Subject: palletizing robot cells for our rental fleet

Hello,

We rent palletizing to food and household-goods plants. We own the machines, move them between sites and pay for every repair. We want a collaborative palletizing robot cell that takes cartons off a conveyor and stacks them on pallets on both sides. We would take 600 a year, at no more than 45,000 euros each.

Cartons are typically 360 x 270 x 160 mm and weigh up to 20 kg. The reach must be 1,680 mm. Pallets are 1,100 x 1,200 mm and 150 mm high, and the finished stack stands up to 2.2 m above the floor. The conveyor ends 480 mm above the floor. We need 7 cartons a minute while nobody is near. People walk up without warning, so contact must then stay within ISO/TS 15066; slower work is fine.

The cell has to stand in a bay of 1.9 x 1.7 m, not counting pallets and the moving arm. Our upper floors limit it to 750 kg. We move it with a forklift whose forks are 100 x 40 mm. Not every site lets us drill the floor, so it must stand safely without anchors.

Each site gives us a 220 V single-phase socket with 16 A, of which the cell may draw 3 kW, and air at 6 bar, at most 300 L/min. There is carton dust and the odd splash: IP54. Some customers bring their own grippers, so the tool face must be ISO 9409-1-50-4-M6.

Downtime costs us more than parts do. A fitter with hand tools and a small hoist should be able to change the complete drive of any joint on site, and find the electrics without moving the cell.

Regards,
Fleet engineering

The designer's answer:

**How high, how far**

The pallets set the geometry. With a pallet docked beside the cell, the middle of the farthest carton is about 1,350 mm from the base axis. The first layer is gripped at 310 mm. In the top layer a carton has to pass over a laid neighbour, so the gripper rises to 2,200 + 160 = 2,360 mm.

I choose links of 820 and 860 mm, which make the 1,680 mm. The tool hangs 424 mm below the wrist axis. With a fixed shoulder at 1,430 mm the far carton tops out near 2.0 m: √(1,680² − 1,342²) = 1,011, and 1,430 + 1,011 − 424 = 2,017 mm. A taller fixed pedestal at the best height needs 1,689 mm of arm to pass over that neighbour, so it fails too. I therefore put the arm on a lift with a 650 mm stroke. The far carton then takes about 1,515 mm of the 1,680, at the bottom and at the top.

Cartons stay level, so the arm needs five turning axes: base, shoulder, elbow, levelling and tool turn. A palletizer with parallel rods would save the levelling motor, but its rods close like scissors beside people.

**Standing without anchors**

I estimate 1,660 N m of tipping moment in the fastest swing. On castors 236 mm from the middle, even 600 kg resists only 600 × 9.81 × 0.236 = 1,390 N m. Ballast with a margin of 1.5 would need over 1,000 kg, which the floors forbid. Instead a cross beam 1,420 mm long carries two levelling feet 1,330 mm apart, and I estimate 2,800 N m of resistance. The beam also guides both pallets, and the feet have lugs for sites that do allow anchors. The two base tubes are 128 x 68 mm inside and serve as fork pockets.

**The lift**

Column, arm and carton come to about 183 kg, or 1.8 kN. A 1 kW servo drives a 25 x 10 ball screw through a 2:1 belt: 2π × 3.2 N m × 2 / 0.01 m is 4.0 kN, about 3.4 after losses. If the belt breaks, an 8 N m brake on the screw itself holds the 2.9 N m at most that the load puts there.

Two size 30 rails with four blocks guide the column. The screw stands 140 mm beside the base axis. With the shoulder drive at its peak of 1,140 N m and the arm out to the other side, each block sees (1,140 + 1,792 × 0.14) / (2 × 0.145) = 4.8 kN. The rails sit on a milled plate that is bolted and shimmed between welded side plates, because welding it in would pull the seats out of line.

At the bottom 33 mm remain between arm plate and cabinet, enough for a finger, and a pressure-sensitive edge fills most of that gap. In the last 160 mm the lift creeps down at 50 mm/s.

**Joints that a fitter can change**

Building motor and gear straight into the castings would save a few turned parts, but every repair would then happen inside the arm. I make each joint a cartridge: strain wave reducer, frameless motor, brake, encoders and drive board, run in on a bench. It enters its housing from the output end; at J4 and J5 the board follows from the rear. The hollow shaft takes the cables. J1 to J3 share shaft, bearings and board; J4 and J5 share a smaller set. That keeps the spares shelf short and helps the price.

What each axis needs, and what it gives:

- J1 carries no weight about its own axis. Its peak of 770 N m on about 105 kg m² gives 7 rad/s², so it reaches 150°/s in under 0.4 s. It bears the arm's tilt, 715 N m at work, so its reducer has a wide bearing for 850, with a static limit of 5,400 for the shoulder's peaks.
- J2, arm level and tool plumb: 490 N m from wrist, tool and carton (29.7 kg × 9.81 × 1.68), about 160 from the forearm and 65 from the upper arm, so 715. It is rated at 819 and peaks at 1,140.
- J3 needs 300 N m at work and about 415 with the tool held out level; it is rated at 450.
- J4 is rated at 105 N m and peaks at 128. With the tool plumb the load hangs under its axis and asks little. Held out level, a carton with its centre 80 mm past the pad would need about 115, so the controller keeps loads plumb.
- J5 turns a carton of 0.34 kg m². Bringing it to 210°/s in 0.2 s takes 0.34 × 18 = 6 N m of the 64 that J5 gives.

The big links are clamped to their output flanges by M10 screws at 35 kN. Five hold 5 × 35,000 × 0.15 × 0.055 = 1,440 N m by friction, enough for J1 and J3, which peak at 770 each. J2 gets ten.

**Links and skin at 600 a year**

Housings and knuckles are sand cast in A356, with barrel walls mostly 6 to 9 mm thick and 2 mm of stock on machined faces. Milling them from solid wastes most of the metal, and die-casting tools for six shapes don't pay at 600 a year. Between them go plain 6061 tubes, 108 x 4 and 90 x 4 mm, bonded and screwed to turned collars. At 715 N m the upper tube sees 715,000 / 32,800 = 22 N/mm². Tripled at a screw hole, that is 65 N/mm², against about 240 at yield and 95 in fatigue.

The cabinet is 2 mm DC01, laser cut and bent, which needs no press tools. A door on each long side opens without moving the cell, and the rear one opens on the electrics. Only the visible caps, in ABS, get moulds.

**Gripping, air and cables**

Vacuum through foam suits closed cartons and leaves their sides free for tight stacking. The 24 cells give 15,960 mm². At only 0.4 bar of vacuum that is 640 N, against 196 N of carton. At full swing the carton also pulls outward with 20 × 2.62² × 1.35 = 185 N, and J1's 7 rad/s² drags it sideways with 20 × 7 × 1.35 = 189 N. Together that is 265 N, which at a friction of 0.5 takes 530 N more, so the carton would slip. The controller therefore holds a carton's sideways acceleration to 3 m/s². That takes 196 + 20 × 3 / 0.5 = 316 N, half of the grip. At 1.35 m it allows a swing of 70°/s, started and braked at 1.6 rad/s², so a loaded quarter turn takes 2.05 s instead of 0.97. A safety stop drops the spring brakes at full force, so whether the carton stays on then is to be tested. Check valves shut uncovered cells. A multistage ejector uses 220 L/min, and a bistable valve keeps the vacuum on through a stop.

Power and signals reach the foot in a short hose, and run on through the hollow shafts. Air comes in a hose outside the arm, easy to replace but able to snag. If it tears, air would run back through the ejector and the carton would fall, so the ejector has a non-return valve on its suction side. A thin tube leads the blow-off past it, so that cartons still come free, and a normally closed valve shuts that tube while a carton hangs. Whether the vacuum holds a leaky carton until the arm has set it down is to be tested. Both hoses keep a spare loop in the cabinet, which spring reels pull back.

**Assembly and service**

The base is welded and coated, then gets plate, rails, column and screw. The wired backplate follows, and the finished shell drops over everything. The arm is built from the foot outward: cartridge, seal, next link, its screws, cables.

To change a drive, the fitter takes off the next link, pulls the shaft seal and draws the cartridge out. At J1 and J3 the clamp screws are reached through five plugged holes, and the plugs are renewed each time. J2's drive stands in front of J1's screws, so for J1 it has to come out first. The power trunk runs through J1 to J3, so it must be drawn back first.

**Check against the brief**

- 20 kg: met with the tool plumb, as it always works. With the tool held out level it would be missed: J2 would need about 830 of its rated 819 N m, and J4 115 of 105.
- Reach 1,680 mm: met, 1,686 to the tool axis with the arm level.
- Both pallets, stack to 2.2 m: reach met, far corner included. Clearance is to be tested: while the arm picks from the conveyor, its shoulder passes the rear stack by only about 25 mm.
- Conveyor at 480 mm: met; the sensor looks at 558 mm, the middle of a carton.
- 7 a minute: missed until the conveyor end is watched. Two swings, four vertical moves and gripping add up to about 7 s, and the gentler loaded swing adds 1.1. That makes 8.1 s against 8.6 allowed, which is to be tested. This speed is freed only while an area sensor or fence, bought separately, reports the pallets and the conveyor end clear. Otherwise the arm keeps under 250 mm/s and makes two or three a minute. How people are told from cartons at the conveyor end has to be worked out.
- ISO/TS 15066: missed for heads, to be tested for the rest of the body. Two-channel monitoring limits speed and a force of 110 N. A chest may take 140 N, but an abdomen only 110. A face may take only 65 N, so how heads are kept clear has to be worked out.
- Bay: met, 1,711 x 1,500 mm over switch and anchor lugs, of 1,900 x 1,700.
- 750 kg: not shown yet. 600 is specified, but my rough sum by assemblies is nearer 670, so the parts have to be added up from the model and the first cell gets weighed.
- Standing without anchors: to be tested; the estimate is 2,800 N m against 1,660.
- Forks: met in size. The pockets are only 210 mm apart between centres, so steadiness on the truck is to be tested. Nothing else would keep the frame from sliding off the forks, so an eye is welded beside the mouth of each pocket, to lash it to the truck's carriage.
- 3 kW from 220 V: to be tested. The axes together could ask for more, so the controller plans each move within it.
- Air: met, 220 L/min of 300.
- IP54: missed as drawn at the two hose entries. Each hose slides there with 1 mm of open play all round, so both entries need a wiper, which isn't in the model yet. All of it is then to be tested, above all at the column's felt wiper and these entries.
- Tool face: met in bolt circle, threads, pilot, pin and outside. The flange is 87 mm across, too wide for a gripper that centres on the standard's 63 mm outside, so its last 10 mm are turned down to that.
- Drive change on site: to be tested. The layout allows it, but J1 costs the removal of a second drive. Electrics through a door: met, once the pallet beside it is taken away.
- 45,000 euros: not costed; parts and assembly have to be priced before release. Shared joint parts, sand castings, plain tubes and untooled sheet metal serve it.

**Open points**

The model below still lacks these, and all hold up its release:

- people: heads, watch on the conveyor end
- IP54: wipers at the hose entries

design.py (build123d, millimetres) builds the pieces and their assembly, and ends with product, the parts list, where each made piece names the folder of its shop programs. Its other words: bodies: what moves as one, the first standing still; joins: how the copies of a body hold; joints: a tree, each at 0 in the pose drawn; after: joints that move first; loose: taken away before the rest moves; stops: copies that meet at the end of a range; couples: gears, screws, belts and cables; cables: drawn only; order: each copy with the way it comes from, and how far; show: about six seconds of the product at work; yearly: how many are made in a year; spec: the ratings, loads, sizes and flows of such a product; turn: leaves its place by turning; drives: what moves each axis; tools: tool points with their payload; unit: two parts of one bought reducer or screw. Part 1 of 6:

FILE: design.py
"""Collaborative palletizer, 20 kg at 1680 mm: a five-axis arm on a lift column in a sheet-steel cabinet."""

import contextlib
import functools
import math
import re
from types import SimpleNamespace as Sizes

from build123d import *


# ---------------------------------------------------------------- axes
FOOT_TOP = 1226  # floor to the joint face of J1
SHOULDER_Z = 1430  # floor to J2
UPPER_ARM, FOREARM = 820, 860
ARM_OFFSET = 205  # the upper arm stands this far behind the base axis
WRIST_OFFSET, WRIST_DROP = 138, 66  # J5 behind the forearm, and its joint face below J4
STROKE = 650  # of the lift, which is drawn down into the cabinet
SWING, DROOP, TOOL_TURN = 9, 7, 23
RANGE = 180  # of each turning axis, either way
GAP = 1  # between two links
SOCKET = 16  # how far a link slides over an output flange
FIT, MILLED_FIT = 0.04, 0.12  # play of a pilot in a turned and in a milled bore, taken off the shaft
N7, H7, K5, G5 = -0.02, 0.02, 0.01, -0.01  # bearing seats: a tight and a sliding bore, a tight and a sliding journal
BOND, TUBE_BOND = 0.1, 0.4  # play of a bonded seat, machined and on drawn tube
LEAD_IN = 0.5

# ---------------------------------------------------------------- cabinet
CABINET_X0, CABINET_X1, CABINET_TOP, SKIRT = -985, 375, 1080, 10
CABINET_DEPTH = 600
CABINET_MID = (CABINET_X0 + CABINET_X1) / 2
SHEET, CORNER, RETURN = 2, 16, 45  # thickness, outside radius of the edges, depth of the panels' flanges
END_HALF = CABINET_DEPTH / 2 - RETURN
DOOR_X0, DOOR_X1, DOOR_Z1 = -205, 320, 1025
DOOR_Z0 = 120
DOOR_GAP, DOOR_DEPTH, DOOR_SWING = 2.5, 20, 110
JAMB_DEPTH, JAMB_LIP = 22, 18
SPONGE, SPONGE_GAP = (10, 2.8), 2  # the strip that seals doors and floor, and the gap that it fills
HINGE_X = DOOR_X0 + DOOR_GAP / 2
HINGE_Z = (150, 550, 965)
HINGE_W, HINGE_H, HINGE_T, HINGE_HOLES = 46, 42, 9, (14, 12)
LATCH_AT, LATCH_W, LATCH_H, LATCH_T, LATCH_CUT, LATCH_HOLE = (246, 568), 32, 88, 6, (24, 56), 36
LATCH_PIVOT, CAM_AT = 16, SHEET + JAMB_DEPTH
DOOR_PLATE_AT, DOOR_PLATE, DOOR_PLATE_HOLE = (65, 978), (120, 60), 39
SCREEN_AT = (-422, 978)
SCREEN, SCREEN_GLASS, SCREEN_CUT, SCREEN_HOLES = (260, 170), (210, 124), (228, 116), (122, 45)
KEY_AT, PANEL_HOLE = (-604, 991), 22.5  # IEC 60947-5-1 mounting hole
TOWER_AT = (-890, 200)
BUSH_AT, GUIDE_AT, GUIDE_SLOT, GUIDE_HOLE = (-503, 0), (-480, -62), (84, 54), 50
# The air hose leaves its guide at 25 to 75 degrees as the lift rises, always on a flare of three diameters' radius. The lift steps once a layer, so little of it slides in a cycle.
GUIDE = Sizes(slope=50, flare=25, radius=80, throat=28, wall=3, flange=(116, 66, 9))
# All that the control end carries stands on the rear door's side of the backplate, within 200 of that door.
STOP_AT, START_AT, RADAR_AT, RESET_AT, SELECTOR_AT, RELEASE_AT = ((-y, z) for z in (970, 900, 820) for y in (205, 140))
ISOLATOR_AT, MAINS_AT, AIR_AT = (-172, 720), (-172, 540), (-99, 315)
FAN_AT, FAN, CLINCH = (-165, 215), 150, Sizes(hole=5.4, d=7.9, h=2, shank=0.9)
PALLET_STOPS_AT = ((-205, 600), (205, 600))  # on the conveyor end, a stop button beside each pallet
OUTLET_AT, OUTLET, SENSOR_AT = (0, 900), 110, (0, 600)  # on the conveyor end
BRACKET, BRACKET_REACH, BRACKET_HOLE = (40, 110), 55, 30

# ---------------------------------------------------------------- base and lift
BASE_Z, BASE_T, BASE_WIDTH = 95, 20, CABINET_DEPTH - 2 * (SHEET + SPONGE_GAP)
BASE_TOP, BASE_X = BASE_Z + BASE_T, (CABINET_X0 + SHEET + SPONGE_GAP, CABINET_X1 - SHEET - SPONGE_GAP)
BASE_R = CORNER - SHEET - SPONGE_GAP
# The shell drops over the base with 2 of play all round, and the rail plate goes between the side plates with 2 on each side. Shims, chosen to suit, then fill the gaps at the screws.
END_SEAL, SHELL_SHIM, SHELL_SCREW_Y, PLATE_SHIM = 380, 90, (205, 240), Sizes(w=35, t=2, slot=11)
FORK_TUBE, FORK_Y = Sizes(w=140, h=80, wall=6, r=12), 105
BEAM_X, BEAM_LENGTH = 550, 1420  # the cross beam is the outrigger, and its near face the side guide of both pallets
FORK_LENGTH, FORK_Z = BEAM_X - BASE_X[0], BASE_Z - FORK_TUBE.h / 2
PALLET_STOP, STOP_Y, STAY_X, STAY_H, STAY_NOTCH = (1040, 80, 10), 340, (-440, 50), 56, 76
PALLET_SENSOR_X, PALLET_GLAND_Y = -465, 250
# Beside the mouth of each fork pocket. It stands out no farther than the main switch, and ends short of the castor's swivel.
LASHING_EYE = Sizes(w=66, h=50, t=10, r=12, hole=20, inset=18, out=34)
CASTOR_X, CASTOR_Y, CASTOR_STEM = (-920, 310), 236, 17
# Two feet in the cross beam take the arm's side load: 2800 N m hold the cell down, against 1660 N m in the fastest swing at work. Their lugs take floor anchors.
LEVELLER_Y, LEVELLER_H, WELD_NUT_H, ANCHOR = 665, 130, 13, Sizes(at=68, hole=14, lug=34)
COLUMN, COLUMN_X = Sizes(w=300, h=200, wall=8, r=16), 50
COLUMN_Z0, COLUMN_Z1, FLOOR_T, HEAD_T, NUT_SEAT = 330, 1093, 15, 20, 0.5
HATCH = Sizes(at=(5, 995), window=(140, 100), lap=14, r=9, t=3, play=1)  # in the raised column, to the J1 board
CARRIAGE_W, CARRIAGE_Z, CARRIAGE_T, TONGUE = 444, (135, 380), 20, (260, 35)  # the tongue lengthens its weld up the column
RAIL, RAIL_X, RAIL_Z = Sizes(w=28, h=26, length=920, pitch=80, count=12), (COLUMN_X - 190, COLUMN_X + 190), 588
BLOCK, BLOCK_Z = Sizes(w=60, h=45, length=97, holes=20), (185, 330)
PEDESTAL_W, PEDESTAL_TOP, RAIL_PLATE_T, RAIL_SEAT, SIDE_T = 450, 1050, 20, 1, 12
RAIL_Y = COLUMN.h / 2 + CARRIAGE_T - RAIL_SEAT + BLOCK.h
RAIL_PLATE_BACK, PEDESTAL_BOLT_Z = RAIL_Y - RAIL_SEAT + RAIL_PLATE_T, range(190, PEDESTAL_TOP, 160)
SIDE_TOE, SIDE_FRONT, SIDE_BACK = -150, 0, 265
STOP_BAR_T, BUFFER, BUFFER_STUD = 12, (40, 20), 10
LIMIT_Z, LIMIT_SWITCH = (150, 1020), (-1.5, 48)  # its face and its end, from the inside of the side plate
CREEP = 160  # in this lowest part of the stroke the lift creeps downward: 120 for an arm (ISO 13854), and 40 to stop from full speed
CREEP_Z = CARRIAGE_Z[0] + CREEP  # a safety switch in each side plate sees the carriage there
SCREW_X, SCREW_D, SCREW_LEAD, SCREW_TOP = 140, 25, 10, 1050
BELT_PITCH, BELT_W, BELT_CENTRES, SCREW_TEETH, MOTOR_TEETH = 5, 15, 184, 48, 24  # HTD 550-5M-15
# Motor and screw stand on spacers, with their pulleys on free ends 40 over the base. The screw has a brake of its own, which holds the column without the belt: 8 N m against 2.4.
# That brake hangs under the bridge. With the column on its buffers, belt, pulley and brake come off downward in turn, and the screw's bearing stays as it is.
SCREW_BRAKE, BRAKE_SLEEVE = Sizes(d=96, h=32, circle=84, hub=30, disc=72), (5.3, 10, 24)
BRIDGE, BRIDGE_SCREWS = (410, 140), (190, 26)  # its screws stand beside the column, where a driver reaches them from above
MOTOR_PLATE, BRIDGE_T, SPACER, SPACER_H, LONG_SPACER_H, SPACER_HOLES = (140, 100, 10), 20, (20, 5), 78, 135, (55, 32)
MOTOR_FACE, BRIDGE_TOP = BASE_TOP + SPACER_H + MOTOR_PLATE[2], BASE_TOP + LONG_SPACER_H + BRIDGE_T
BACKPLATE_W, BACKPLATE_TOP, BACKPLATE_T, BACKPLATE_FLANGE, BACKPLATE_Y = 740, 1000, 3, 50, 60
BACKPLATE_X = COLUMN_X - PEDESTAL_W / 2 - SIDE_T - BACKPLATE_W / 2
DIN_ROWS, DIN_X, DIN_LENGTH = (880, 620), 65, 550
BULKHEADS, GROMMET = ((-320, 930), (-250, 930)), (-300, 190)
EARTH_SPOTS = [(-300, 500 + 40 * k) for k in range(4)]  # on the backplate: to the base, from the mains, from the filter, to the shell
BASE_STUD_AT, SHELL_STUD_AT, STRAP_X, STRAP_Z = (-252, -110), (-308, 700), 60, 760
RETRACTOR, RETRACTOR_EAR = (60, 32, 70), 40
HOSE_LOOPS = ((-400, -24, 260), (-490, -62, 310))  # the lowest point of each hose, over its retractor
STANDOFF, EARTH_STUD, LUG_END = (7.1, 8), 10, (16, 0, 3)

# ---------------------------------------------------------------- arm plate and foot
# On its buffers the lift leaves 33 between plate and cabinet, more than the 25 that ISO 13854 asks for a finger. A hollow rubber safety edge hangs under the rim and fills that gap.
PLATE_Z, PLATE_T, PLATE_X0, PLATE_X1, PLATE_W = COLUMN_Z1 + HEAD_T, 20, -140, 280, 280
PLATE_BORE, PLATE_PILOT = 140, 150
NOTCH, NOTCH_AT, FOOT_NOTCH = (46, 26, 11), (-59, 43), 36  # beside the J1 cartridge, where the foot has room for the harness to bend
SAFETY_EDGE, LEAD_GROOVE, LEAD_GROOVE_AT = (30, 30), (48, 8, 5, 3.5), (-98, 36)  # the edge's lead is potted in a groove under the plate
# The arm's base connector is a size 3A industrial one: a bulkhead socket on the foot, with a 22 hole and two M3 at 30, and a hood on the hose.
BASE_SOCKET, HOOD = Sizes(z=24, flange=(28, 40, 4), hole=22, pitch=30, w=25, h=24, insert=21), Sizes(w=27, length=54, skirt=10, neck=32, end=12, peg=(4, 0.6), lever=(1, 12))
# With J1 at 45 degrees the foot's bolts pass the shoulder's flat sides, so the arm comes off in one piece.
FOOT_W, FOOT_R, FOOT_BOLT = 180, 25, 73
FOOT_H = FOOT_TOP - PLATE_Z - PLATE_T

# ---------------------------------------------------------------- joints
# Depths are measured inward from the joint face. J1 to J3 share all that sits on the big shaft, and the hub for the next link; J4 and J5 share the small ones.
# Bolt circles are (diameter, count, thread, screw length); radial screws (count, thread, length); dowels (radius, diameter, length); keys to DIN 6885 (width, depth in the shaft, length).
# plug: the height of a mated power plug, whose cores leave it sideways. snap: a snap ring SW for shafts (groove diameter, groove width, outside diameter, thickness).
# spring: the wave washer that preloads the rotor's bearings (bore, diameter, waves, free height).
# lead: the holes for the motor's leads (radius, hole, lead), lead_turns degrees apart. A large motor has a hole for each phase, which is four FEP cores of 2.5 mm2: 5.5 A/mm2 at J2's rated torque.
BIG = Sizes(
    name="large", bearing=(40, 52, 7), grease_seal=(40, 50, 4), tail_bearing=(25, 32, 4), bore=27, end_seat=38, press=0.03, key=(4, 2.5, 12), rotor_seat=43, collar=47,
    seal=12, seat=32, ledge=54, ring=22, cam=(44, 58), rear=64, wall=76, stator=(78, 122), stack=(87, 113), case_end=126, spigot=3, plate_end=136,
    brake=(93.5, 19), brake_bolts=(85, 4, 25), brake_plug=36.5, shaft_end=163, encoder=(56, 40), posts=104, head=3, post_lengths=(32, 12, 12),
    board=120, board_flat=50, board_hole=28, tube_wall=1.5, tie=(5, 80), lead=(51, 9, 7), lead_turns=(-13, 0, 13), harness=9, slant=(150, 180), way_in=56, plug_in=(32, 27), plug_out=43, plug=25,
    snap=(38.5, 1.6, 43.1, 1.5), spring=(46, 51.5, 4, 2.5), hub=130, dowel=(55, 8, 16), band=(172, 17), floor=(90, 11))
SMALL = Sizes(
    name="small", bearing=(25, 37, 7), grease_seal=(25, 35, 4), tail_bearing=(15, 21, 4), bore=17, end_seat=24, press=0.03, key=(3, 1.8, 8), rotor_seat=28, collar=31,
    seal=8, seat=20, ledge=33, ring=14, cam=(25, 34), rear=39, wall=49, stator=(50, 82), stack=(56, 76), case_end=85, spigot=2, plate_end=92,
    brake=(49, 14), brake_bolts=(43, 3, 20), brake_plug=23, shaft_end=111, encoder=(36, 26), posts=64, head=2.5, post_lengths=(23, 12, 12),
    board=80, board_flat=35, board_hole=18, tube_wall=0.8, tie=(3, 60), lead=(26.5, 4.5, 3.5), lead_turns=(0,), harness=5, slant=(96, 114), way_in=39.3, plug_in=(22, 18), plug_out=31, plug=17,
    snap=(23.8, 1.3, 27.2, 1.2), spring=(31, 36.5, 3, 2.2), hub=70, radial=(8, 5, 25), dowel=(30.5, 4, 12), band=(98, 26), floor=(52, 8))
# The big links are clamped to the face of their hub by M10 screws at 35 kN each: five hold 1440 N m by friction alone, ten 2890. The dowel only clocks them.
CLAMP = Sizes(circle=110, screw=(10, 30), ring=(92, 128, 3), seat=9.5, access=10, plug=6.5)
FIVE, TEN = (30, 90, 150, 210, 330), (30, 60, 90, 120, 150, 210, 240, 270, 300, 330)
# land: where the output seal runs; neck: the reducer just behind its flange; clamp: where the link's screws stand
SIZE_45 = Sizes(name="45", unit="45", core=BIG, clamp=TEN, bore=180, land=150, neck=153, body=153, ring=128, cup=115, pilot=124, motor=(132, 84), tie=143, nose=44, mount=(167, 24, 6, 25), output=(78, 12, 10, 35))
SIZE_40 = Sizes(name="40", unit="40", core=BIG, clamp=FIVE, bore=160, land=130, neck=134, body=134, ring=112, cup=102, pilot=110, motor=(115, 72), tie=125, nose=44, mount=(147, 16, 6, 25), output=(76, 8, 10, 35))
# J1 bears the arm's whole tilting moment, 715 N m at work and 815 stretched out. Its reducer has the wide crossed roller bearing: 850 N m allowed, 5400 N m static.
SIZE_40_WIDE = Sizes(**{**vars(SIZE_40), "unit": "40 wide", "bore": 170, "land": 140, "neck": 142, "ring": 130, "mount": (157, 16, 6, 25)})
SIZE_25 = Sizes(name="25", unit="25", core=SMALL, bore=105, land=85, neck=85, body=85, ring=74, cup=63, pilot=69, motor=(69, 44), tie=78, nose=26, mount=(96, 12, 4, 12), output=(44, 8, 5, 30))
SIZE_20 = Sizes(name="20", unit="20", core=SMALL, bore=90, land=70, neck=72, body=72, ring=62, cup=51, pilot=57, motor=(60, 39), tie=66, nose=26, mount=(81, 8, 4, 12), output=(40, 8, 5, 30))
PILOT, BAND_T, BAND_STRETCH, BOARD_T, CABLE_PLATE_T = 2, 2, 2, 1.6, 1.5
SEAL_GRIP, SEAL_LIP = 0.3, 0.8  # a shaft seal is so much wider than its bore, and its lip so much narrower than its shaft
BOARD_SCREW, PEG = 3.2, Sizes(d=3, aside=3.175, motor=19.42, inlet=10.87)  # the pegs of Molex Mega-Fit headers with 12 and 6 ways
LEAD_ANGLE, BRAKE_ANGLE, ENCODER_ANGLE = 270, 165, 60
# The rotor's rear bearing takes the wave generator's thrust both ways, 510 N at J2's peak: the brake clamps its outer ring on the plate's lip, and a snap ring holds its inner ring.
# The front bearing floats on a spring, the tail bearing slides on the cable tube, and the brake's disc slides on its hub.
# All three bearings are sealed and greased for life; the tail bearing's seals keep the reducer's grease off the encoders.
NIP, JOURNAL_END = 0.2, 3.5  # how far the rear bearing and its journal stand out of the plate
SPRING_ROOM, SPRING_T = 1, 0.4  # before the rotor's front bearing
DISC_AT, SPLINES = (5, 7), Sizes(count=6, w=4, deep=1.5, play=0.1)  # the brake's disc, from the brake's face
# The heat bridge leads from under the MOSFETs of a large board to the bearing plate; corners are (x, y, radius).
HEAT_LEG = [(24, -45, 2), (44, -25, 2), (48, -25, 2), (48, -45, 2), (34, -57, 2), (24, -57, 2)]
HEAT_SHELF = [(-17, -42, 2), (-17, -25, 2), *HEAT_LEG[2:], (24, -42, 6.5)]
HEAT_SCREWS, HEAT_SHELF_T, HEAT_PAD, HEAT_PAD_AT = ((30.5, -50), (42, -38.5)), 10, (34, 16, 1), (1, -33.5)

# ---------------------------------------------------------------- caps: across, drawn out by, high, edge radius, the opening under it, screws
CAP_WALL, CAP_DRAFT, GASKET, SQUEEZED = 2.5, 2, 1, 0.8
SHOULDER_CAP = Sizes(name="Shoulder", d=146, stretch=24, h=18, edge=6, opening=122, circle=134, screw=(4, 12), hole=0)
ARM_CAP = Sizes(name="Arm", d=160, stretch=0, h=22, edge=10, opening=136, circle=148, screw=(4, 12), hole=0)
WRIST_CAP = Sizes(name="Wrist", d=114, stretch=0, h=26, edge=9, opening=84, circle=100, screw=(3, 10), hole=0)
HOSE_CAP = Sizes(name="Hose", d=104, stretch=0, h=18, edge=7, opening=84, circle=94, screw=(3, 10), hole=20.5)
ELBOW_COVER = Sizes(name="Elbow", d=182, stretch=0, h=3, opening=154, circle=168, screw=(4, 12),
                    clear=1, rim=14, skirt=(118, 104), foot=72, back=25, corner=25, draft=1)

# ---------------------------------------------------------------- cast housings: a barrel along -z, and a neck along +y that stands "at" that depth
WALL, RIM, STOCK, CORE_R = 7, 12, 2, 3  # wall, the rim under a cap, machining stock, corner radius of the cores
SHOULDER = Sizes(d=194, length=204, at=100, neck=176, reach=SHOULDER_Z - FOOT_TOP - GAP, width=184, faces=(4, 196), crown=6, edge=22, joint=SIZE_45, socket=BIG, cap=SHOULDER_CAP)
SHOULDER_KNUCKLE = Sizes(d=176, length=190, at=ARM_OFFSET - SHOULDER.at - GAP, neck=140, reach=90, room=158, neck_room=108, blend=4, socket=BIG, cap=ARM_CAP)
ELBOW_HOUSING = Sizes(d=176, length=200, at=89, neck=130, reach=162, room=163, neck_room=100, blend=8, joint=SIZE_40, spigot=(120, 30), radial=(8, 6, 25), cap=ARM_CAP)
ELBOW_KNUCKLE = Sizes(d=182, length=246, at=125, neck=176, reach=ARM_OFFSET - ELBOW_HOUSING.at - GAP, room=170, neck_room=160, blend=3, socket=BIG, cap=ELBOW_COVER)
WRIST_HOUSING = Sizes(d=114, length=132, at=56, neck=100, reach=84, room=102, neck_room=74, blend=3, joint=SIZE_25, spigot=(92, 26), radial=(8, 5, 20), cap=WRIST_CAP)
TOOL_HOUSING = Sizes(d=104, length=138, at=WRIST_DROP, neck=102, reach=WRIST_OFFSET - WRIST_HOUSING.at - GAP, room=92, neck_room=84, blend=3, joint=SIZE_20, socket=SMALL, cap=HOSE_CAP)
HOLDER_DROP, BREATHER_DROP = 91, 140  # on the shoulder's sides, below J2
BLANK_AT, BLANK_ANGLE = 40, 48  # two blanked accessory holes in the elbow knuckle

# ---------------------------------------------------------------- tubes and collars
UPPER_TUBE, FORE_TUBE, TUBE_WALL, TUBE_SCREW, COLLAR_SCREW = 108, 90, 4, 20, 9
ROOT_COLLAR = Sizes(d=140, t=10, pilot=90, sleeve=60, bore=84, bolts=(126, 12, 6, 20))
TOP_COLLAR = Sizes(d=150, ring=52, neck=120, length=87, lap=49)
CONE_COLLAR = Sizes(d=156, ring=8, neck=100, cone=50, length=97, lap=47, pilot=116, bolts=(136, 8, 6, 25))
WRIST_COLLAR = Sizes(d=112, ring=42, neck=102, length=78, lap=44)
UPPER_TUBE_FROM = SHOULDER_KNUCKLE.reach + ROOT_COLLAR.t
TOP_COLLAR_AT = UPPER_ARM - ELBOW_HOUSING.reach + ELBOW_HOUSING.spigot[1]
UPPER_TUBE_LENGTH = TOP_COLLAR_AT - TOP_COLLAR.length + TOP_COLLAR.lap - UPPER_TUBE_FROM
FORE_TUBE_FROM = ELBOW_KNUCKLE.at + CONE_COLLAR.length - CONE_COLLAR.lap
WRIST_COLLAR_AT = FOREARM - WRIST_HOUSING.reach + WRIST_HOUSING.spigot[1]
FORE_TUBE_LENGTH = WRIST_COLLAR_AT - WRIST_COLLAR.length + WRIST_COLLAR.lap - FORE_TUBE_FROM

# ---------------------------------------------------------------- hose
HOSE, CLAMP_W, CLAMP_BOSS = 26, 16, 12
HOLDER_T, HOLDER_STEM, HOLDER_RING, HOLDER_EYE, HOLDER_FOOT, HOLDER_REACH, LONG_HOLDER_REACH = 18, 22, 46, 30, 14, 52, 72
UPPER_CLAMPS, FORE_CLAMPS, HOSE_LEAN = (515, 578), (232, 712), 28
HOLDER_SLEEVE = (6.4, 8, HOLDER_FOOT - 2)  # takes the screw's force, so that the plastic doesn't creep
HOSE_TIE, HOSE_TIE_AT = Sizes(w=8, t=1.5, head=9, tail=24), (-120, -8, 420)
CABLE_CLIP, CABLE_CLIP_AT = Sizes(w=14, h=26, proud=10, ways=2, slot=6), 72  # on the neck of the top collar

# ---------------------------------------------------------------- tool
TOOL_FLANGE = Sizes(d=87, length=72, end=(63, 10), room=56, circle=50, pilot=31.5, way=25, posts=38, post=12)  # face to ISO 9409-1-50-4-M6
TOOL_BOARD, TOOL_BOARD_HOLE, TOOL_PLUGS = 49, 11, ((-17, 0), (0, -10))
ADAPTER = Sizes(d=112, t=12, circle=96, recess=3)
DOWEL_SLOT = (7, 6 + H7)  # in the adapter, along the radius: the pilot centres it, and the dowel only clocks it
EXTENSION = Sizes(flange=8, top=72, bottom=56, cone=139, neck=48, length=169, bore=25, circle=36, pilot=68, hollow=(62, 50, 110))
GRIPPER_PLATE, GRIPPER_PLATE_HOLE = (126, 130, 8), 52
CABLE_BUSH, GRIPPER_WINDOW = Sizes(plate=18, grip=1.4, flange=22, t=2, tube=(0, 2), lead=(0, -5.5)), (104, 88, 10)  # the window lies under the gripper plate, over the ports of valve and ejector
GRIPPER = Sizes(length=345, w=134, h=50, top=5, floor=3, side=3, corner=15, line=59, end=5)
PAD, VALVE_PLATE_T, VACUUM_ROOM, PAD_SCREWS = (355, 130, 20), 25, (328, 100, 14), (-152, -52, 52, 152)
PAD_CORNER, VACUUM_CORNER = 6, 10
CELL_PITCH, CELLS, CELL, CHECK_VALVE = (42, 36), (8, 3), (30, 24), 12
EJECTOR_AT, EJECTOR, VALVE_AT, VALVE, SUCTION_X = (92, 26), (150, 36, 30), (-80, 10), (70, 62, 30), 70
SWITCH_AT = (110, -38)
EJECTOR_AXIS, SILENCER = 18, Sizes(thread=16, stem=9, d=24, length=40, bore=12, seal=22)  # the ejector blows straight out through the end cap
PORT, PORT_SEAL, PORT_GROOVE, KEY_HOLE = 16, (20, 2), (2.7, 1.55), 6
TOOL_LENGTH = WRIST_DROP + GAP + TOOL_FLANGE.length + ADAPTER.t + EXTENSION.length + GRIPPER_PLATE[2] + GRIPPER.h + SQUEEZED + VALVE_PLATE_T + PAD[2]

# ---------------------------------------------------------------- the load; the pallet is drawn back from its stop
PALLET, CARTON, CARD = (1100, 1200, 150), (360, 270, 160), 1.5
PALLET_X, PALLET_Y, PALLET_TURN, STACK_Y = 190, -2170, 12, 50
# It docks in the corner of stop and cross beam. The farthest carton of its first layer then takes 1510 of the arm's 1680, and the corner of a 1200 x 1200 pallet 1630.
DOCKED_X, DOCKED_Y = BEAM_X - PALLET[0] / 2 - GAP, -(STOP_Y + PALLET[1] / 2 + GAP)

# ---------------------------------------------------------------- screws
PITCH = {3: 0.5, 4: 0.7, 5: 0.8, 6: 1, 8: 1.25, 10: 1.5, 12: 1.75, 16: 2}
CLEARANCE = {3: 3.4, 4: 4.5, 5: 5.5, 6: 6.6, 8: 9, 10: 11, 12: 13.5}
HEAD = {3: 5.5, 4: 7, 5: 8.5, 6: 10, 8: 13, 10: 16, 12: 18}
COUNTERSINK = {4: 9.6, 5: 12, 6: 14.2}
KEY = {3: 2.5, 4: 3, 5: 4, 6: 5, 8: 6, 10: 8, 12: 10}

CUT = Mode.SUBTRACT
UP = (Align.CENTER, Align.CENTER, Align.MIN)
DOWN = (Align.CENTER, Align.CENTER, Align.MAX)
FLIP = Rot(180, 0, 0)


# ================================================================ features
def polar(radius, angle):
    return radius * math.cos(math.radians(angle)), radius * math.sin(math.radians(angle))


def corners(x, y, about=(0, 0)):
    return [(about[0] + i * x, about[1] + j * y) for i, j in ((1, 1), (-1, 1), (-1, -1), (1, -1))]


def spots(points, z=0):
    return [Pos(x, y, z) for x, y in points]


def circle(d, count, z=0, start=0):
    return spots([polar(d / 2, start + 360 * k / count) for k in range(count)], z)


def radial(d, count, z):
    """Places round a cylinder that look outward, half a step off the x axis."""
    return [Rot(0, 0, 360 * (k + 0.5) / count) * Pos(d / 2, 0, z) * Rot(0, 90, 0) for k in range(count)]


def on(frame, places):
    return [frame * place for place in places]


def drilled(d, depth, at, through=True, **more):
    """One line of a hole chart. Each hole runs down the -z of its place."""
    return Sizes(**{**dict(d=d, depth=depth, at=at, through=through, tap=0, ream=False, bore=None, sink=0, seat=0), **more})


def tapped(size, depth, at, through=False, pitch=None):
    pitch = pitch or PITCH[size]
    return drilled(round(size - pitch + 0.001, 1), depth + (0 if through else 3 * pitch), at, through, tap=size, pitch=pitch, thread=depth)


def reamed(d, depth, at, through=False):
    return drilled(d, depth, at, through, ream=True)


def cleared(size, depth, at):
    return drilled(CLEARANCE[size], depth, at)


def counterbored(size, depth, at, seat=None):
    seat = seat or size + 1
    return drilled(CLEARANCE[size], depth, at, bore=(HEAD[size] + 1, seat), seat=seat)


def countersunk(size, depth, at):
    return drilled(CLEARANCE[size], depth, at, sink=COUNTERSINK[size], seat=(COUNTERSINK[size] - 2.24 * size) / 2)


def broken(profile):
    """(diameter, z) corners; a third number chamfers that corner."""
    points = []
    for k, (d, z, *size) in enumerate(profile):
        if not size:
            points.append((d, z))
            continue
        for other in (profile[k - 1], profile[(k + 1) % len(profile)]):
            share = size[0] / math.hypot((other[0] - d) / 2, other[1] - z)
            points.append((d + (other[0] - d) * share, z + (other[1] - z) * share))
    return points


def turned(profile, mode=Mode.ADD):
    """Revolves a closed profile of (diameter, z) about z."""
    with BuildSketch(Plane.XZ) as section:
        Polygon(*[(d / 2, z) for d, z in broken(profile)], align=None)
    return revolve(section.sketch, Axis.Z, mode=mode)


def ring(bore, d, z0, z1, edge=0):
    edge = (edge,) if edge else ()
    return [(bore, z0, *edge), (d, z0, *edge), (d, z1, *edge), (bore, z1, *edge)]


def stepped(*steps):
    """The profile of a solid round body from (diameter, z from, z to) steps."""
    return [(0, steps[0][1]), *[(d, z) for d, z0, z1 in steps for z in (z0, z1)], (0, steps[-1][2])]


def drill(chart):
    """Cuts the holes of a chart. Threads are plain, at the major diameter."""
    for hole in chart:
        air = 0.2
        wall = [(hole.d, air), (hole.d, -hole.depth)]
        if hole.tap:
            wall = [(hole.tap, air), (hole.tap, -hole.thread)] + ([] if hole.through else [(hole.d, -hole.thread), wall[1]])
        elif hole.bore:
            wall = [(hole.bore[0], air), (hole.bore[0], -hole.seat), (hole.d, -hole.seat), wall[1]]
        elif hole.sink:
            wall = [(hole.sink + 2 * air, air), (hole.d, (hole.d - hole.sink) / 2), wall[1]]
        cutter = turned([(0, air), *wall, (0, -hole.depth)], Mode.PRIVATE)
        with Locations(*hole.at):
            add(cutter, mode=CUT)


def slab(w, h, z0, z1, r=0, at=((0, 0),), mode=Mode.ADD):
    """Extrudes a rectangle with corner radius r about each point."""
    with BuildSketch(Plane.XY.offset(z0)) as outline:
        with Locations(*at):
            RectangleRounded(w, h, r) if r else Rectangle(w, h)
    return extrude(outline.sketch, z1 - z0, mode=mode)


def rod(d, z0, z1, at=((0, 0),), mode=Mode.ADD):
    with Locations(*spots(at, min(z0, z1))):
        Cylinder(d / 2, abs(z1 - z0), align=UP, mode=mode)


def hexagon(flats, z0, z1, mode=Mode.ADD):
    with BuildSketch(Plane.XY.offset(z0)) as outline:
        RegularPolygon(flats / 2, 6, major_radius=False)
    extrude(outline.sketch, z1 - z0, mode=mode)


def prism(points, plane, start, end, mode=Mode.ADD):
    """Extrudes a polygon on a plane; a third number rounds that corner."""
    with BuildSketch(plane.offset(start)) as outline:
        Polygon(*[p[:2] for p in points], align=None)
        for x, y, r in (p for p in points if len(p) > 2):
            fillet(outline.vertices().sort_by_distance((x, y, 0))[0], r)
    return extrude(outline.sketch, end - start, dir=plane.z_dir, mode=mode)


def tray(form):
    """A sheet with its outer face on z = 0 and flanges bent down; each flange ends where the neighbouring bend begins."""
    t, bend = form.t, form.r + form.t
    for plane, (a, b), (left, right), (c, d), (near, far), way in (
            (Plane.XZ, form.x, form.flanges[:2], form.y, form.flanges[2:], -1), (Plane.YZ, form.y, form.flanges[2:], form.x, form.flanges[:2], 1)):
        if left or right:
            start = [(a + t, -t, form.r), (a + t, -left), (a, -left), (a, 0, bend)] if left else [(a, -t), (a, 0)]
            end = [(b, 0, bend), (b, -right), (b - t, -right), (b - t, -t, form.r)] if right else [(b, 0), (b, -t)]
            prism(start + end, plane, *sorted((way * (c + bend * bool(near)), way * (d - bend * bool(far)))))


# ================================================================ standard parts
def make_cap_screw(d, length):
    with BuildPart() as screw:
        turned([(0, -length), (d, -length, min(0.12 * d, 0.6)), (d, 0), (HEAD[d], 0), (HEAD[d], d, 0.09 * d), (0, d)])
        hexagon(KEY[d], 0.45 * d, d, CUT)
    return screw.part


def make_button_screw(d, length):
    head, high = {3: 5.7, 4: 7.6, 5: 9.5, 6: 10.5}[d], 0.55 * d
    with BuildPart() as screw:
        turned([(0, -length), (d, -length, min(0.12 * d, 0.6)), (d, 0), (head, 0), (head, 0.15 * high), (0.9 * head, 0.4 * high), (0.45 * head, high), (0, high)])
        hexagon(KEY[d - 1] if d > 3 else 2, 0.4 * high, high, CUT)
    return screw.part


def make_sunk_screw(d, length):
    with BuildPart() as screw:
        turned([(0, -length), (d, -length, 0.1 * d), (d, -0.62 * d), (2.24 * d, 0), (0, 0)])
        hexagon(KEY[d - 1], -0.44 * d, 0, CUT)
    return screw.part


def make_set_screw(d, length):
    with BuildPart() as screw:
        turned([(0, -length), (d, -length, 0.6), (d, 0), (0, 0)])
        hexagon(d / 2, -0.39 * d, 0, CUT)
    return screw.part


def make_nut(d, flats, high):
    edge = min(0.05 * flats, high / 4)
    with BuildPart() as nut:
        hexagon(flats, 0, high)
        turned([(d, 0), (0.98 * flats, 0), (1.16 * flats, edge), (1.16 * flats, high - edge), (0.98 * flats, high), (d, high)], Mode.INTERSECT)
    return nut.part


def make_ring(bore, d, high, edge=0):
    with BuildPart() as part:
        turned(ring(bore, d, 0, high, edge))
    return part.part


def make_dowel(d, length):
    with BuildPart() as dowel:
        turned([(0, 0), (d, 0, d / 10), (d, length, d / 10), (0, length)])
    return dowel.part


POST_STUD, POST_THREAD = 6, 5.5


def make_post(length):
    with BuildPart() as post:
        hexagon(5.5, 0, length)
        rod(3, -POST_STUD, 0)
        rod(3, length - POST_THREAD, length, mode=CUT)
    return post.part


def ball_race(bore, d, width, play):
    """The row of balls, drawn as a rib of the inner ring"""
    race, rib = bore + 0.32 * (d - bore) + play, 0.2 * (d - bore)
    return [(race, 0, 0.3), (race, (width - rib) / 2), (race + rib, width / 2), (race, (width + rib) / 2), (race, width, 0.3)]


def make_inner_ring(bore, d, width):
    with BuildPart() as inner:
        turned([(bore, width, 0.3), (bore, 0, 0.3), *ball_race(bore, d, width, 0)])
    return inner.part


def make_outer_ring(bore, d, width):
    with BuildPart() as outer:
        turned([(d, width, 0.3), (d, 0, 0.3), *ball_race(bore, d, width, 0.06)])
    return outer.part


def make_preload_spring(core):
    """A wave washer between the outer ring and the case's shoulder, drawn 0.1 into each."""
    inner, outer, waves, _ = core.spring
    middle, rise = -(SPRING_ROOM + SPRING_T) / 2, (SPRING_ROOM - SPRING_T) / 2 + 0.1
    with BuildPart() as spring:
        with BuildLine(mode=Mode.PRIVATE) as rims:
            for d in (inner, outer):
                Spline([(*polar(d / 2, angle), middle + rise * math.cos(math.radians(waves * angle))) for angle in range(0, 360, 15)], periodic=True)
        extrude(Face.make_surface_from_curves(*rims.edges()), SPRING_T, dir=(0, 0, 1))
    return spring.part


def make_snap_ring(core):
    groove, _, d, t = core.snap
    with BuildPart() as snap:
        turned(ring(groove, d, 0, t))
        slab(d, 2, 0, t, at=[(d / 2, 0)], mode=CUT)
    return snap.part


def make_lip_seal(bore, d, width):
    """Its closed side is at z = width."""
    wall = (d - bore) / 7
    with BuildPart() as seal:
        turned([(d + SEAL_GRIP, 0, 0.3), (d + SEAL_GRIP, width), (bore + wall, width), (bore - SEAL_LIP, 0.3 * width), (bore + wall, 0.1 * width), (bore + 2.5 * wall, 0.1 * width),
                (bore + 2.5 * wall, 0.7 * width), (d - 2 * wall, 0.7 * width), (d - 2 * wall, 0)])
    return seal.part


# ================================================================ base and pedestal
MOTOR_AT = (SCREW_X, -BELT_CENTRES)
MOTOR_POSTS, BRIDGE_POSTS = corners(*SPACER_HOLES, MOTOR_AT), corners(*BRIDGE_SCREWS, (COLUMN_X, 0))
BUFFER_SPOTS = [(x, COLUMN.h / 2 + CARRIAGE_T / 2) for x in RAIL_X]
BACKPLATE_FEET = [(BACKPLATE_X + x, BACKPLATE_Y - 32) for x in (-300, 0, 300)]
BACKPLATE_TIES = [(BACKPLATE_Y - 32, z) for z in (400, 900)]
SHELL_SCREWS = [(y, BASE_Z + BASE_T / 2) for side in (-1, 1) for y in (side * SHELL_SCREW_Y[0], side * SHELL_SCREW_Y[1])]
RETRACTOR_SPOTS = [(x + k * RETRACTOR_EAR, y) for x, y, _ in HOSE_LOOPS for k in (-1, 1)]
PALLET_GLANDS = [(PALLET_SENSOR_X, k * PALLET_GLAND_Y) for k in (-1, 1)]
BASE_PLATE_HOLES = [
    tapped(16, BASE_T, spots([(x, y) for x in CASTOR_X for y in (-CASTOR_Y, CASTOR_Y)], BASE_T), True), tapped(8, BASE_T, spots(BRIDGE_POSTS, BASE_T), True),
    tapped(8, 13, spots(MOTOR_POSTS + BUFFER_SPOTS + BACKPLATE_FEET, BASE_T)), tapped(12, BASE_T, spots(PALLET_GLANDS, BASE_T), True, 1.5),
    tapped(5, 10, spots(RETRACTOR_SPOTS, BASE_T)),
    tapped(6, 14, [Pos(x, y, BASE_T / 2) * Rot(0, turn, 0) for x, turn in zip(BASE_X, (-90, 90)) for y, _ in SHELL_SCREWS])]


def make_base_plate():
    with BuildPart() as plate:
        slab(BASE_X[1] - BASE_X[0], BASE_WIDTH, 0, BASE_T, BASE_R, [(CABINET_MID, 0)])
        drill(BASE_PLATE_HOLES)
    return plate.part


def make_floor_seal(length):
    with BuildPart() as seal:
        slab(length, SPONGE[0], 0, SPONGE[1])
    return seal.part


def make_shell_shim():
    """Slides up over two screws of an end panel; its inner end meets the sponge strip."""
    with BuildPart() as shim:
        slab(SHELL_SHIM, BASE_T, 0, SPONGE_GAP, 2, [((END_SEAL + SHELL_SHIM) / 2, 0)])
        slab(CLEARANCE[6], BASE_T + CLEARANCE[6], 0, SPONGE_GAP, 3, [(y, BASE_T / 2) for y in SHELL_SCREW_Y], CUT)
    return shim.part


def box_tube(section, length):
    slab(section.w, section.h, 0, length, section.r)
    slab(section.w - 2 * section.wall, section.h - 2 * section.wall, 0, length, section.r - section.wall, mode=CUT)


def make_fork_tube():
    with BuildPart() as tube:
        box_tube(FORK_TUBE, FORK_LENGTH)
    return tube.part


BEAM_HOLES = [drilled(17, FORK_TUBE.wall, [Pos(0, j * FORK_TUBE.h / 2, BEAM_LENGTH / 2 + k * LEVELLER_Y) * Rot(-90 * j, 0, 0) for j in (-1, 1) for k in (-1, 1)])]


def make_cross_beam():
    with BuildPart() as tube:
        box_tube(FORK_TUBE, BEAM_LENGTH)
        drill(BEAM_HOLES)
    return tube.part


PALLET_STOP_HOLES = [tapped(12, PALLET_STOP[2], spots([(PALLET_SENSOR_X, 0)], PALLET_STOP[2]), True, 1)]


def make_pallet_stop():
    with BuildPart() as stop:
        slab(PALLET_STOP[0], PALLET_STOP[1], 0, PALLET_STOP[2], 4, [(BEAM_X - PALLET_STOP[0] / 2, 0)])
        drill(PALLET_STOP_HOLES)
    return stop.part


STAY_Y = (FORK_Y + FORK_TUBE.w / 2, STOP_Y - PALLET_STOP[2])


def make_stop_stay():
    """From a fork tube, under the shell, to the pallet stop."""
    with BuildPart() as stay:
        slab(STAY_Y[1] - STAY_Y[0], STAY_H, 0, PALLET_STOP[2], 4)
    return stay.part


def make_lashing_eye():
    """Welded to a fork tube; its hole stands out under the shell."""
    eye = LASHING_EYE
    with BuildPart() as part:
        slab(eye.w, eye.h, -eye.t / 2, eye.t / 2, eye.r)
        rod(eye.hole, -eye.t / 2, eye.t / 2, [(eye.inset - eye.w / 2, 0)], CUT)
    return part.part


def make_castor():
    """A levelling castor with its pad screwed down; the stem's shoulder is on z = 0."""
    with BuildPart() as castor:
        turned([(0, CASTOR_STEM), (16, CASTOR_STEM, 1), (16, 0), (74, 0), (74, -30, 5), (0, -30)])
        rod(36, -45, -30, [(-24, 0)])
        rod(54, -56, -45, [(-24, 0)])
        rod(20, -82, -56, [(-24, 0)])
        rod(54, -BASE_Z, -82, [(-24, 0)])
        prism([(8, -28), (30, -28), (42, -66, 5), (30, -76, 5), (20, -66)], Plane.XZ, -18, 18)
        with Locations(Pos(31, 0, -66) * Rot(90, 0, 0)):
            Cylinder(25, 26)
    return castor.part


def make_levelling_foot():
    with BuildPart() as foot:
        turned([(0, 0), (80, 0), (80, 3), (30, 8), (16, 8), (16, LEVELLER_H, 1), (0, LEVELLER_H)])
        slab(ANCHOR.lug, ANCHOR.at + ANCHOR.lug / 2, 0, 5, 12, [(0, ANCHOR.at / 2 + ANCHOR.lug / 4)])
        rod(ANCHOR.hole, 0, 5, [(0, ANCHOR.at)], CUT)
        hexagon(8, LEVELLER_H - 8, LEVELLER_H, CUT)
    return foot.part


RAIL_HOLES = [RAIL.pitch * (k - (RAIL.count - 1) / 2) for k in range(RAIL.count)]
STOP_BAR_SCREWS = [COLUMN_X + x for x in (-150, -50, 50, 150)]
RAIL_PLATE_W = PEDESTAL_W - 2 * PLATE_SHIM.t
RAIL_PLATE_HOLES = [
    tapped(8, RAIL_PLATE_T - RAIL_SEAT, spots([(x, RAIL_Z + z) for x in RAIL_X for z in RAIL_HOLES], RAIL_PLATE_T - RAIL_SEAT), True),
    tapped(10, 22, [Pos(x, PEDESTAL_TOP, RAIL_PLATE_T / 2) * Rot(-90, 0, 0) for x in STOP_BAR_SCREWS]),
    tapped(10, 20, [Pos(COLUMN_X + k * RAIL_PLATE_W / 2, z, RAIL_PLATE_T / 2) * Rot(0, 90 * k, 0) for k in (-1, 1) for z in PEDESTAL_BOLT_Z])]
RAIL_PLATE_CLAMP = (100, 400)
RAIL_PLATE_CLAMPS = cleared(6, RAIL_PLATE_T, spots(corners(*RAIL_PLATE_CLAMP, (COLUMN_X, (PEDESTAL_TOP + BASE_TOP) / 2)), RAIL_PLATE_T))  # hold it down on the mill


def make_rail_plate():
    """Bolted between the side plates, so that no weld pulls its seats."""
    middle, high = (PEDESTAL_TOP + BASE_TOP) / 2, PEDESTAL_TOP - BASE_TOP
    with BuildPart() as plate:
        slab(RAIL_PLATE_W, high, 0, RAIL_PLATE_T, at=[(COLUMN_X, middle)])
        slab(RAIL.w + BOND, high, RAIL_PLATE_T - RAIL_SEAT, RAIL_PLATE_T, at=[(x, middle) for x in RAIL_X], mode=CUT)
        drill(RAIL_PLATE_HOLES + [RAIL_PLATE_CLAMPS])
    return plate.part


def make_plate_shim():
    shim = PLATE_SHIM
    with BuildPart() as part:
        slab(shim.w, shim.w, 0, shim.t, 3)
        slab(shim.w + shim.slot, shim.slot, 0, shim.t, 5, [(-shim.w / 2, 0)], CUT)
    return part.part


LIMIT_SPOTS = [(BUFFER_SPOTS[0][1], z) for z in (*LIMIT_Z, CREEP_Z)]
PEDESTAL_BOLTS = [(RAIL_PLATE_BACK - RAIL_PLATE_T / 2, z) for z in PEDESTAL_BOLT_Z]
SIDE_PLATE_HOLES = [tapped(12, SIDE_T, spots(LIMIT_SPOTS, SIDE_T), True, 1), tapped(8, SIDE_T, spots(BACKPLATE_TIES, SIDE_T), True), cleared(10, SIDE_T, spots(PEDESTAL_BOLTS, SIDE_T))]


def make_side_plate():
    with BuildPart() as plate:
        prism([(SIDE_TOE, BASE_TOP), (SIDE_BACK, BASE_TOP), (SIDE_BACK, PEDESTAL_TOP, 15), (SIDE_FRONT, PEDESTAL_TOP, 15), (SIDE_TOE, BASE_TOP + 60, 30)], Plane.XY, 0, SIDE_T)
        drill(SIDE_PLATE_HOLES)
    return plate.part


STOP_BAR_HOLES = [cleared(10, STOP_BAR_T, spots([(x, RAIL_PLATE_BACK - RAIL_PLATE_T / 2) for x in STOP_BAR_SCREWS], STOP_BAR_T))]


def make_stop_bar():
    front, back = COLUMN.h / 2 + 4, RAIL_PLATE_BACK + 10
    with BuildPart() as bar:
        slab(PEDESTAL_W - 20, back - front, 0, STOP_BAR_T, 6, [(COLUMN_X, (front + back) / 2)])
        slab(TONGUE[0] + 10, 2 * CARRIAGE_T, 0, STOP_BAR_T, 4, [(COLUMN_X, front)], CUT)
        drill(STOP_BAR_HOLES)
    return bar.part


# ================================================================ lift
RAIL_SCREWS = counterbored(8, RAIL.h, spots([(0, y) for y in RAIL_HOLES], RAIL.h), 12)
BLOCK_HOLES = [tapped(8, 12, spots(corners(BLOCK.holes, BLOCK.holes), BLOCK.h))]


def rail_section(play):
    w, h = RAIL.w / 2 + play, RAIL.h + play
    side = [(w, 0), (w, 9), (w - 4, 12), (w - 4, 16), (w, 20), (w, h - 3), (w - 3, h)]
    return side + [(-x, z) for x, z in side[::-1]]


def make_rail():
    with BuildPart() as rail:
        prism(rail_section(0), Plane.XZ, -RAIL.length / 2, RAIL.length / 2)
        drill([RAIL_SCREWS])
    return rail.part


def make_rail_block():
    with BuildPart() as block:
        slab(BLOCK.w, 70, 6, BLOCK.h)
        slab(BLOCK.w - 2, BLOCK.length, 6, BLOCK.h - 2)
        prism(rail_section(0.03), Plane.XZ, -BLOCK.length / 2, BLOCK.length / 2, CUT)
        drill(BLOCK_HOLES)
    return block.part


HATCH_FACE = Pos(HATCH.at[0] - COLUMN_X, -COLUMN.h / 2, HATCH.at[1] - COLUMN_Z0) * Rot(90, 0, 0)
HATCH_BED, HATCH_SUNK = [side + 2 * HATCH.lap for side in HATCH.window], HATCH.t + SQUEEZED
HATCH_SPOTS = corners(*[(side + HATCH.lap) / 2 for side in HATCH.window])
HATCH_THREADS = [tapped(4, COLUMN.wall - HATCH_SUNK, on(HATCH_FACE, spots(HATCH_SPOTS, -HATCH_SUNK)), True)]
HATCH_HOLES = [countersunk(4, HATCH.t, spots(HATCH_SPOTS, HATCH.t))]
COLUMN_CLAMP = (110, 75)  # two holes through both walls hold it down on the mill; they never rise out of the cabinet
COLUMN_CLAMPS = cleared(6, COLUMN.wall, [Pos(k * COLUMN_CLAMP[0], j * COLUMN.h / 2, COLUMN_CLAMP[1]) * Rot(-90 * j, 0, 0) for j in (-1, 1) for k in (-1, 1)])


def make_column():
    with BuildPart() as tube:
        box_tube(COLUMN, COLUMN_Z1 - COLUMN_Z0)
        for size, depth in ((HATCH_BED, HATCH_SUNK), (HATCH.window, COLUMN.wall)):
            with BuildSketch(Plane(HATCH_FACE)):
                RectangleRounded(*size, HATCH.r)
            extrude(amount=-depth, mode=CUT)
        drill(HATCH_THREADS + [COLUMN_CLAMPS])
    return tube.part


def make_hatch():
    """Flush with the column, so that it passes the wiper."""
    with BuildPart() as hatch:
        slab(*[side - HATCH.play for side in HATCH_BED], 0, HATCH.t, HATCH.r)
        drill(HATCH_HOLES)
    return hatch.part


def make_hatch_gasket():
    with BuildPart() as gasket:
        slab(*[side - HATCH.play for side in HATCH_BED], 0, GASKET, HATCH.r)
        slab(*HATCH.window, 0, GASKET, HATCH.r, mode=CUT)
        rod(CLEARANCE[4], 0, GASKET, HATCH_SPOTS, CUT)
    return gasket.part


NUT = Sizes(d=40, length=85, flange=62, t=12, circle=51)  # ball nut DIN 69051, 25 x 10
NUT_SPOTS = [polar(NUT.circle / 2, a) for a in (-45, 0, 45, 135, 180, 225)]
COLUMN_FLOOR_HOLES = [tapped(6, FLOOR_T, on(Pos(SCREW_X, 0), spots(NUT_SPOTS, FLOOR_T)), True)]
FLOOR_CLAMP = (110, 60)

FLOOR_CLAMPS = cleared(6, FLOOR_T, spots(corners(*FLOOR_CLAMP, (COLUMN_X, 0)), FLOOR_T))  # hold it on the mill, and vent the column


def make_column_floor():
    with BuildPart() as floor:
        slab(COLUMN.w, COLUMN.h, 0, FLOOR_T, COLUMN.r, [(COLUMN_X, 0)])
        rod(NUT.d + 0.5, 0, FLOOR_T, [(SCREW_X, 0)], CUT)
        rod(NUT.flange + 2, 0, NUT_SEAT, [(SCREW_X, 0)], CUT)
        drill(COLUMN_FLOOR_HOLES + [FLOOR_CLAMPS])
    return floor.part


PLATE_BOLTS = corners(30, FOOT_BOLT, (SCREW_X - 2, 0))
FOOT_BOLTS = corners(FOOT_BOLT, FOOT_BOLT)
COLUMN_HEAD_HOLES = [tapped(12, HEAD_T, spots(PLATE_BOLTS + FOOT_BOLTS, HEAD_T), True)]


def cable_well(z0, z1):
    """Room for the J1 cartridge, and a notch beside it for the harness."""
    rod(PLATE_BORE, z0, z1, mode=CUT)
    slab(*NOTCH[:2], z0, z1, NOTCH[2], [NOTCH_AT], CUT)


def make_column_head():
    with BuildPart() as head:
        slab(COLUMN.w, COLUMN.h, 0, HEAD_T, COLUMN.r, [(COLUMN_X, 0)])
        cable_well(0, HEAD_T)
        drill(COLUMN_HEAD_HOLES)
    return head.part


CARRIAGE_HOLES = [
    cleared(8, CARRIAGE_T, spots([p for x in RAIL_X for z in BLOCK_Z for p in corners(BLOCK.holes, BLOCK.holes, (x, z))], CARRIAGE_T)),
    tapped(8, 13, [Pos(x, CARRIAGE_Z[1], CARRIAGE_T / 2) * Rot(-90, 0, 0) for x in RAIL_X])]
CARRIAGE_CLAMP, CARRIAGE_CLAMP_Z, BLOCK_SEAT = (110, 45), 205, BLOCK.w + 4
CARRIAGE_CLAMPS = cleared(6, CARRIAGE_T, spots(corners(*CARRIAGE_CLAMP, (COLUMN_X, CARRIAGE_CLAMP_Z)), CARRIAGE_T))  # below the column, to hold the weldment on the mill


def carriage_blank():
    (low, high), top = CARRIAGE_Z, CARRIAGE_Z[1] + TONGUE[1]
    half = [(CARRIAGE_W / 2, low), (CARRIAGE_W / 2, high), (TONGUE[0] / 2, high), (TONGUE[0] / 2, top)]
    with BuildPart() as blank:
        prism([(COLUMN_X + side * x, z, 4) for side in (1, -1) for x, z in half[::side]], Plane.XY, 0, CARRIAGE_T)
    return blank.part


def make_carriage():
    """The seats of the four blocks are milled in one plane after welding."""
    with BuildPart() as plate:
        add(carriage_blank())
        slab(BLOCK_SEAT, CARRIAGE_Z[1] - CARRIAGE_Z[0], 0, RAIL_SEAT, at=[(x, sum(CARRIAGE_Z) / 2) for x in RAIL_X], mode=CUT)
        drill(CARRIAGE_HOLES + [CARRIAGE_CLAMPS])
    return plate.part


def make_buffer():
    with BuildPart() as buffer:
        turned([(0, -BUFFER_STUD), (8, -BUFFER_STUD, 0.6), (8, 0), (BUFFER[0], 0), (*BUFFER, 2), (0, BUFFER[1])])
    return buffer.part


def make_limit_switch():
    """Screwed in until its face is 1.5 from the carriage, and locked by a nut."""
    face, end = LIMIT_SWITCH
    with BuildPart() as switch:
        turned([(0, face), (12, face, 0.6), (12, end - 8), (8, end), (0, end)])
    return switch.part


SUPPORT = Sizes(body=57, flange=68, t=22, sunk=30, circle=70, journal=20, collar=4)  # ball screw support FK20
SUPPORT_TOP, SUPPORT_FOOT = BRIDGE_TOP + SUPPORT.t + SUPPORT.collar, BRIDGE_TOP - SUPPORT.sunk - 1
SUPPORT_SCREWS = counterbored(6, SUPPORT.t, circle(SUPPORT.circle, 4, SUPPORT.t, 45), 10)
SCREW_BRAKE_SPOTS = [(SCREW_X + x, y) for x, y in (polar(SCREW_BRAKE.circle / 2, angle) for angle in (90, 210, 330))]
BRIDGE_HOLES = [cleared(8, BRIDGE_T, spots(BRIDGE_POSTS, BRIDGE_T)), tapped(6, BRIDGE_T, on(Pos(SCREW_X, 0), circle(SUPPORT.circle, 4, BRIDGE_T, 45)), True),
                tapped(5, BRIDGE_T, spots(SCREW_BRAKE_SPOTS, BRIDGE_T), True)]
PULLEY_TOP, PULLEY_HUB, HUB_FLATS, KEY_LENGTH = MOTOR_FACE - 12, 32, 27, 20  # without power, a spanner on the flats winds the column up against both brakes: 19 N m
PULLEY_FOOT, BELT_Z, KEY_Z, SET_SCREW_Z = (PULLEY_TOP - down for down in (36, 24, 14, 7))
SCREW_END, MOTOR_SHAFT = Sizes(d=17, key=5), Sizes(d=19, key=6)  # keys to DIN 6885
BRAKE_TOP = BRIDGE_TOP - BRIDGE_T - BRAKE_SLEEVE[2]
BRAKE_FOOT, BRAKE_KEY_Z, END_WASHER = BRAKE_TOP - SCREW_BRAKE.h, BRAKE_TOP - SCREW_BRAKE.h / 2, (6.6, 28, 3)
SCREW_FOOT = PULLEY_FOOT + 0.5  # so the end washer clamps the pulley and the brake's hub on the screw's shoulder


def make_bridge():
    with BuildPart() as bridge:
        slab(*BRIDGE, 0, BRIDGE_T, 8, [(COLUMN_X, 0)])
        rod(SUPPORT.body + 1, 0, BRIDGE_T, [(SCREW_X, 0)], CUT)
        drill(BRIDGE_HOLES)
    return bridge.part


def make_screw_support():
    with BuildPart() as support:
        slab(SUPPORT.flange, SUPPORT.flange, 0, SUPPORT.t, 6)
        rod(SUPPORT.body, -SUPPORT.sunk, 0)
        turned(stepped((30.06, -SUPPORT.sunk, -18), (36.06, -18, 10), (30.06, 10, SUPPORT.t)), CUT)
        drill([SUPPORT_SCREWS])
    return support.part


def make_support_sleeve():
    low, high = SUPPORT_FOOT - BRIDGE_TOP, SUPPORT_TOP - BRIDGE_TOP
    with BuildPart() as sleeve:
        turned(stepped((30, low, -17.97), (36, -17.97, 9.97), (30, 9.97, high)))
        rod(SUPPORT.journal, low, high, mode=CUT)
    return sleeve.part


def key_seat(shaft, z=KEY_Z):
    with Locations((shaft.d / 2, 0, z)):
        Box(shaft.key + 1, shaft.key, KEY_LENGTH, mode=CUT)


def make_key(shaft):
    with BuildPart() as key:
        Box(shaft.key, shaft.key, KEY_LENGTH)
    return key.part


def end_thread(z):
    return tapped(6, 16, [Pos(0, 0, z) * FLIP])


def make_ball_screw():
    with BuildPart() as screw:
        turned([(0, SCREW_FOOT), (SCREW_END.d, SCREW_FOOT, 1), (SCREW_END.d, BRAKE_TOP), (SUPPORT.journal, BRAKE_TOP, 0.6), (SUPPORT.journal, SUPPORT_TOP),
                (SCREW_D, SUPPORT_TOP), (SCREW_D, SCREW_TOP, 1.5), (0, SCREW_TOP)])
        key_seat(SCREW_END)
        key_seat(SCREW_END, BRAKE_KEY_Z)
        drill([end_thread(SCREW_FOOT)])
    return screw.part


SCREW_BRAKE_SCREWS = cleared(5, SCREW_BRAKE.h, [at * FLIP for at in spots(SCREW_BRAKE_SPOTS, BRAKE_FOOT)])


def make_screw_brake():
    """Springs clamp the disc until the coil is fed. The pulse encoder lies in its foot."""
    with BuildPart() as brake:
        rod(SCREW_BRAKE.d, BRAKE_FOOT, BRAKE_TOP, [(SCREW_X, 0)])
        rod(SCREW_BRAKE.hub + 1, BRAKE_FOOT, BRAKE_TOP, [(SCREW_X, 0)], CUT)
        rod(SCREW_BRAKE.disc + 1, BRAKE_KEY_Z - 2.1, BRAKE_KEY_Z + 2.1, [(SCREW_X, 0)], CUT)
        drill([SCREW_BRAKE_SCREWS])
    return brake.part


def make_screw_brake_disc():
    """The disc floats on the splines of its hub. They are drawn as one"""
    with BuildPart() as disc:
        rod(SCREW_BRAKE.disc, BRAKE_KEY_Z - 2, BRAKE_KEY_Z + 2)
        rod(SCREW_BRAKE.hub, PULLEY_TOP, BRAKE_TOP)
        rod(SCREW_END.d, PULLEY_TOP, BRAKE_TOP, mode=CUT)
        slab(SCREW_END.key - 0.4, SCREW_END.key, PULLEY_TOP, BRAKE_TOP, at=[(SCREW_END.d / 2, 0)], mode=CUT)
    return disc.part


NUT_SCREWS = cleared(6, NUT.t, on(FLIP, spots(NUT_SPOTS, NUT.t)))


def make_ball_nut():
    with BuildPart() as nut:
        turned([(SCREW_D + 0.06, -NUT.t), (NUT.flange, -NUT.t), (NUT.flange, 0), (NUT.d, 0), (NUT.d, NUT.length - NUT.t, 1), (SCREW_D + 0.06, NUT.length - NUT.t)])
        drill([NUT_SCREWS])
    return nut.part


def pulley_d(teeth):
    return teeth * BELT_PITCH / math.pi - 1.14
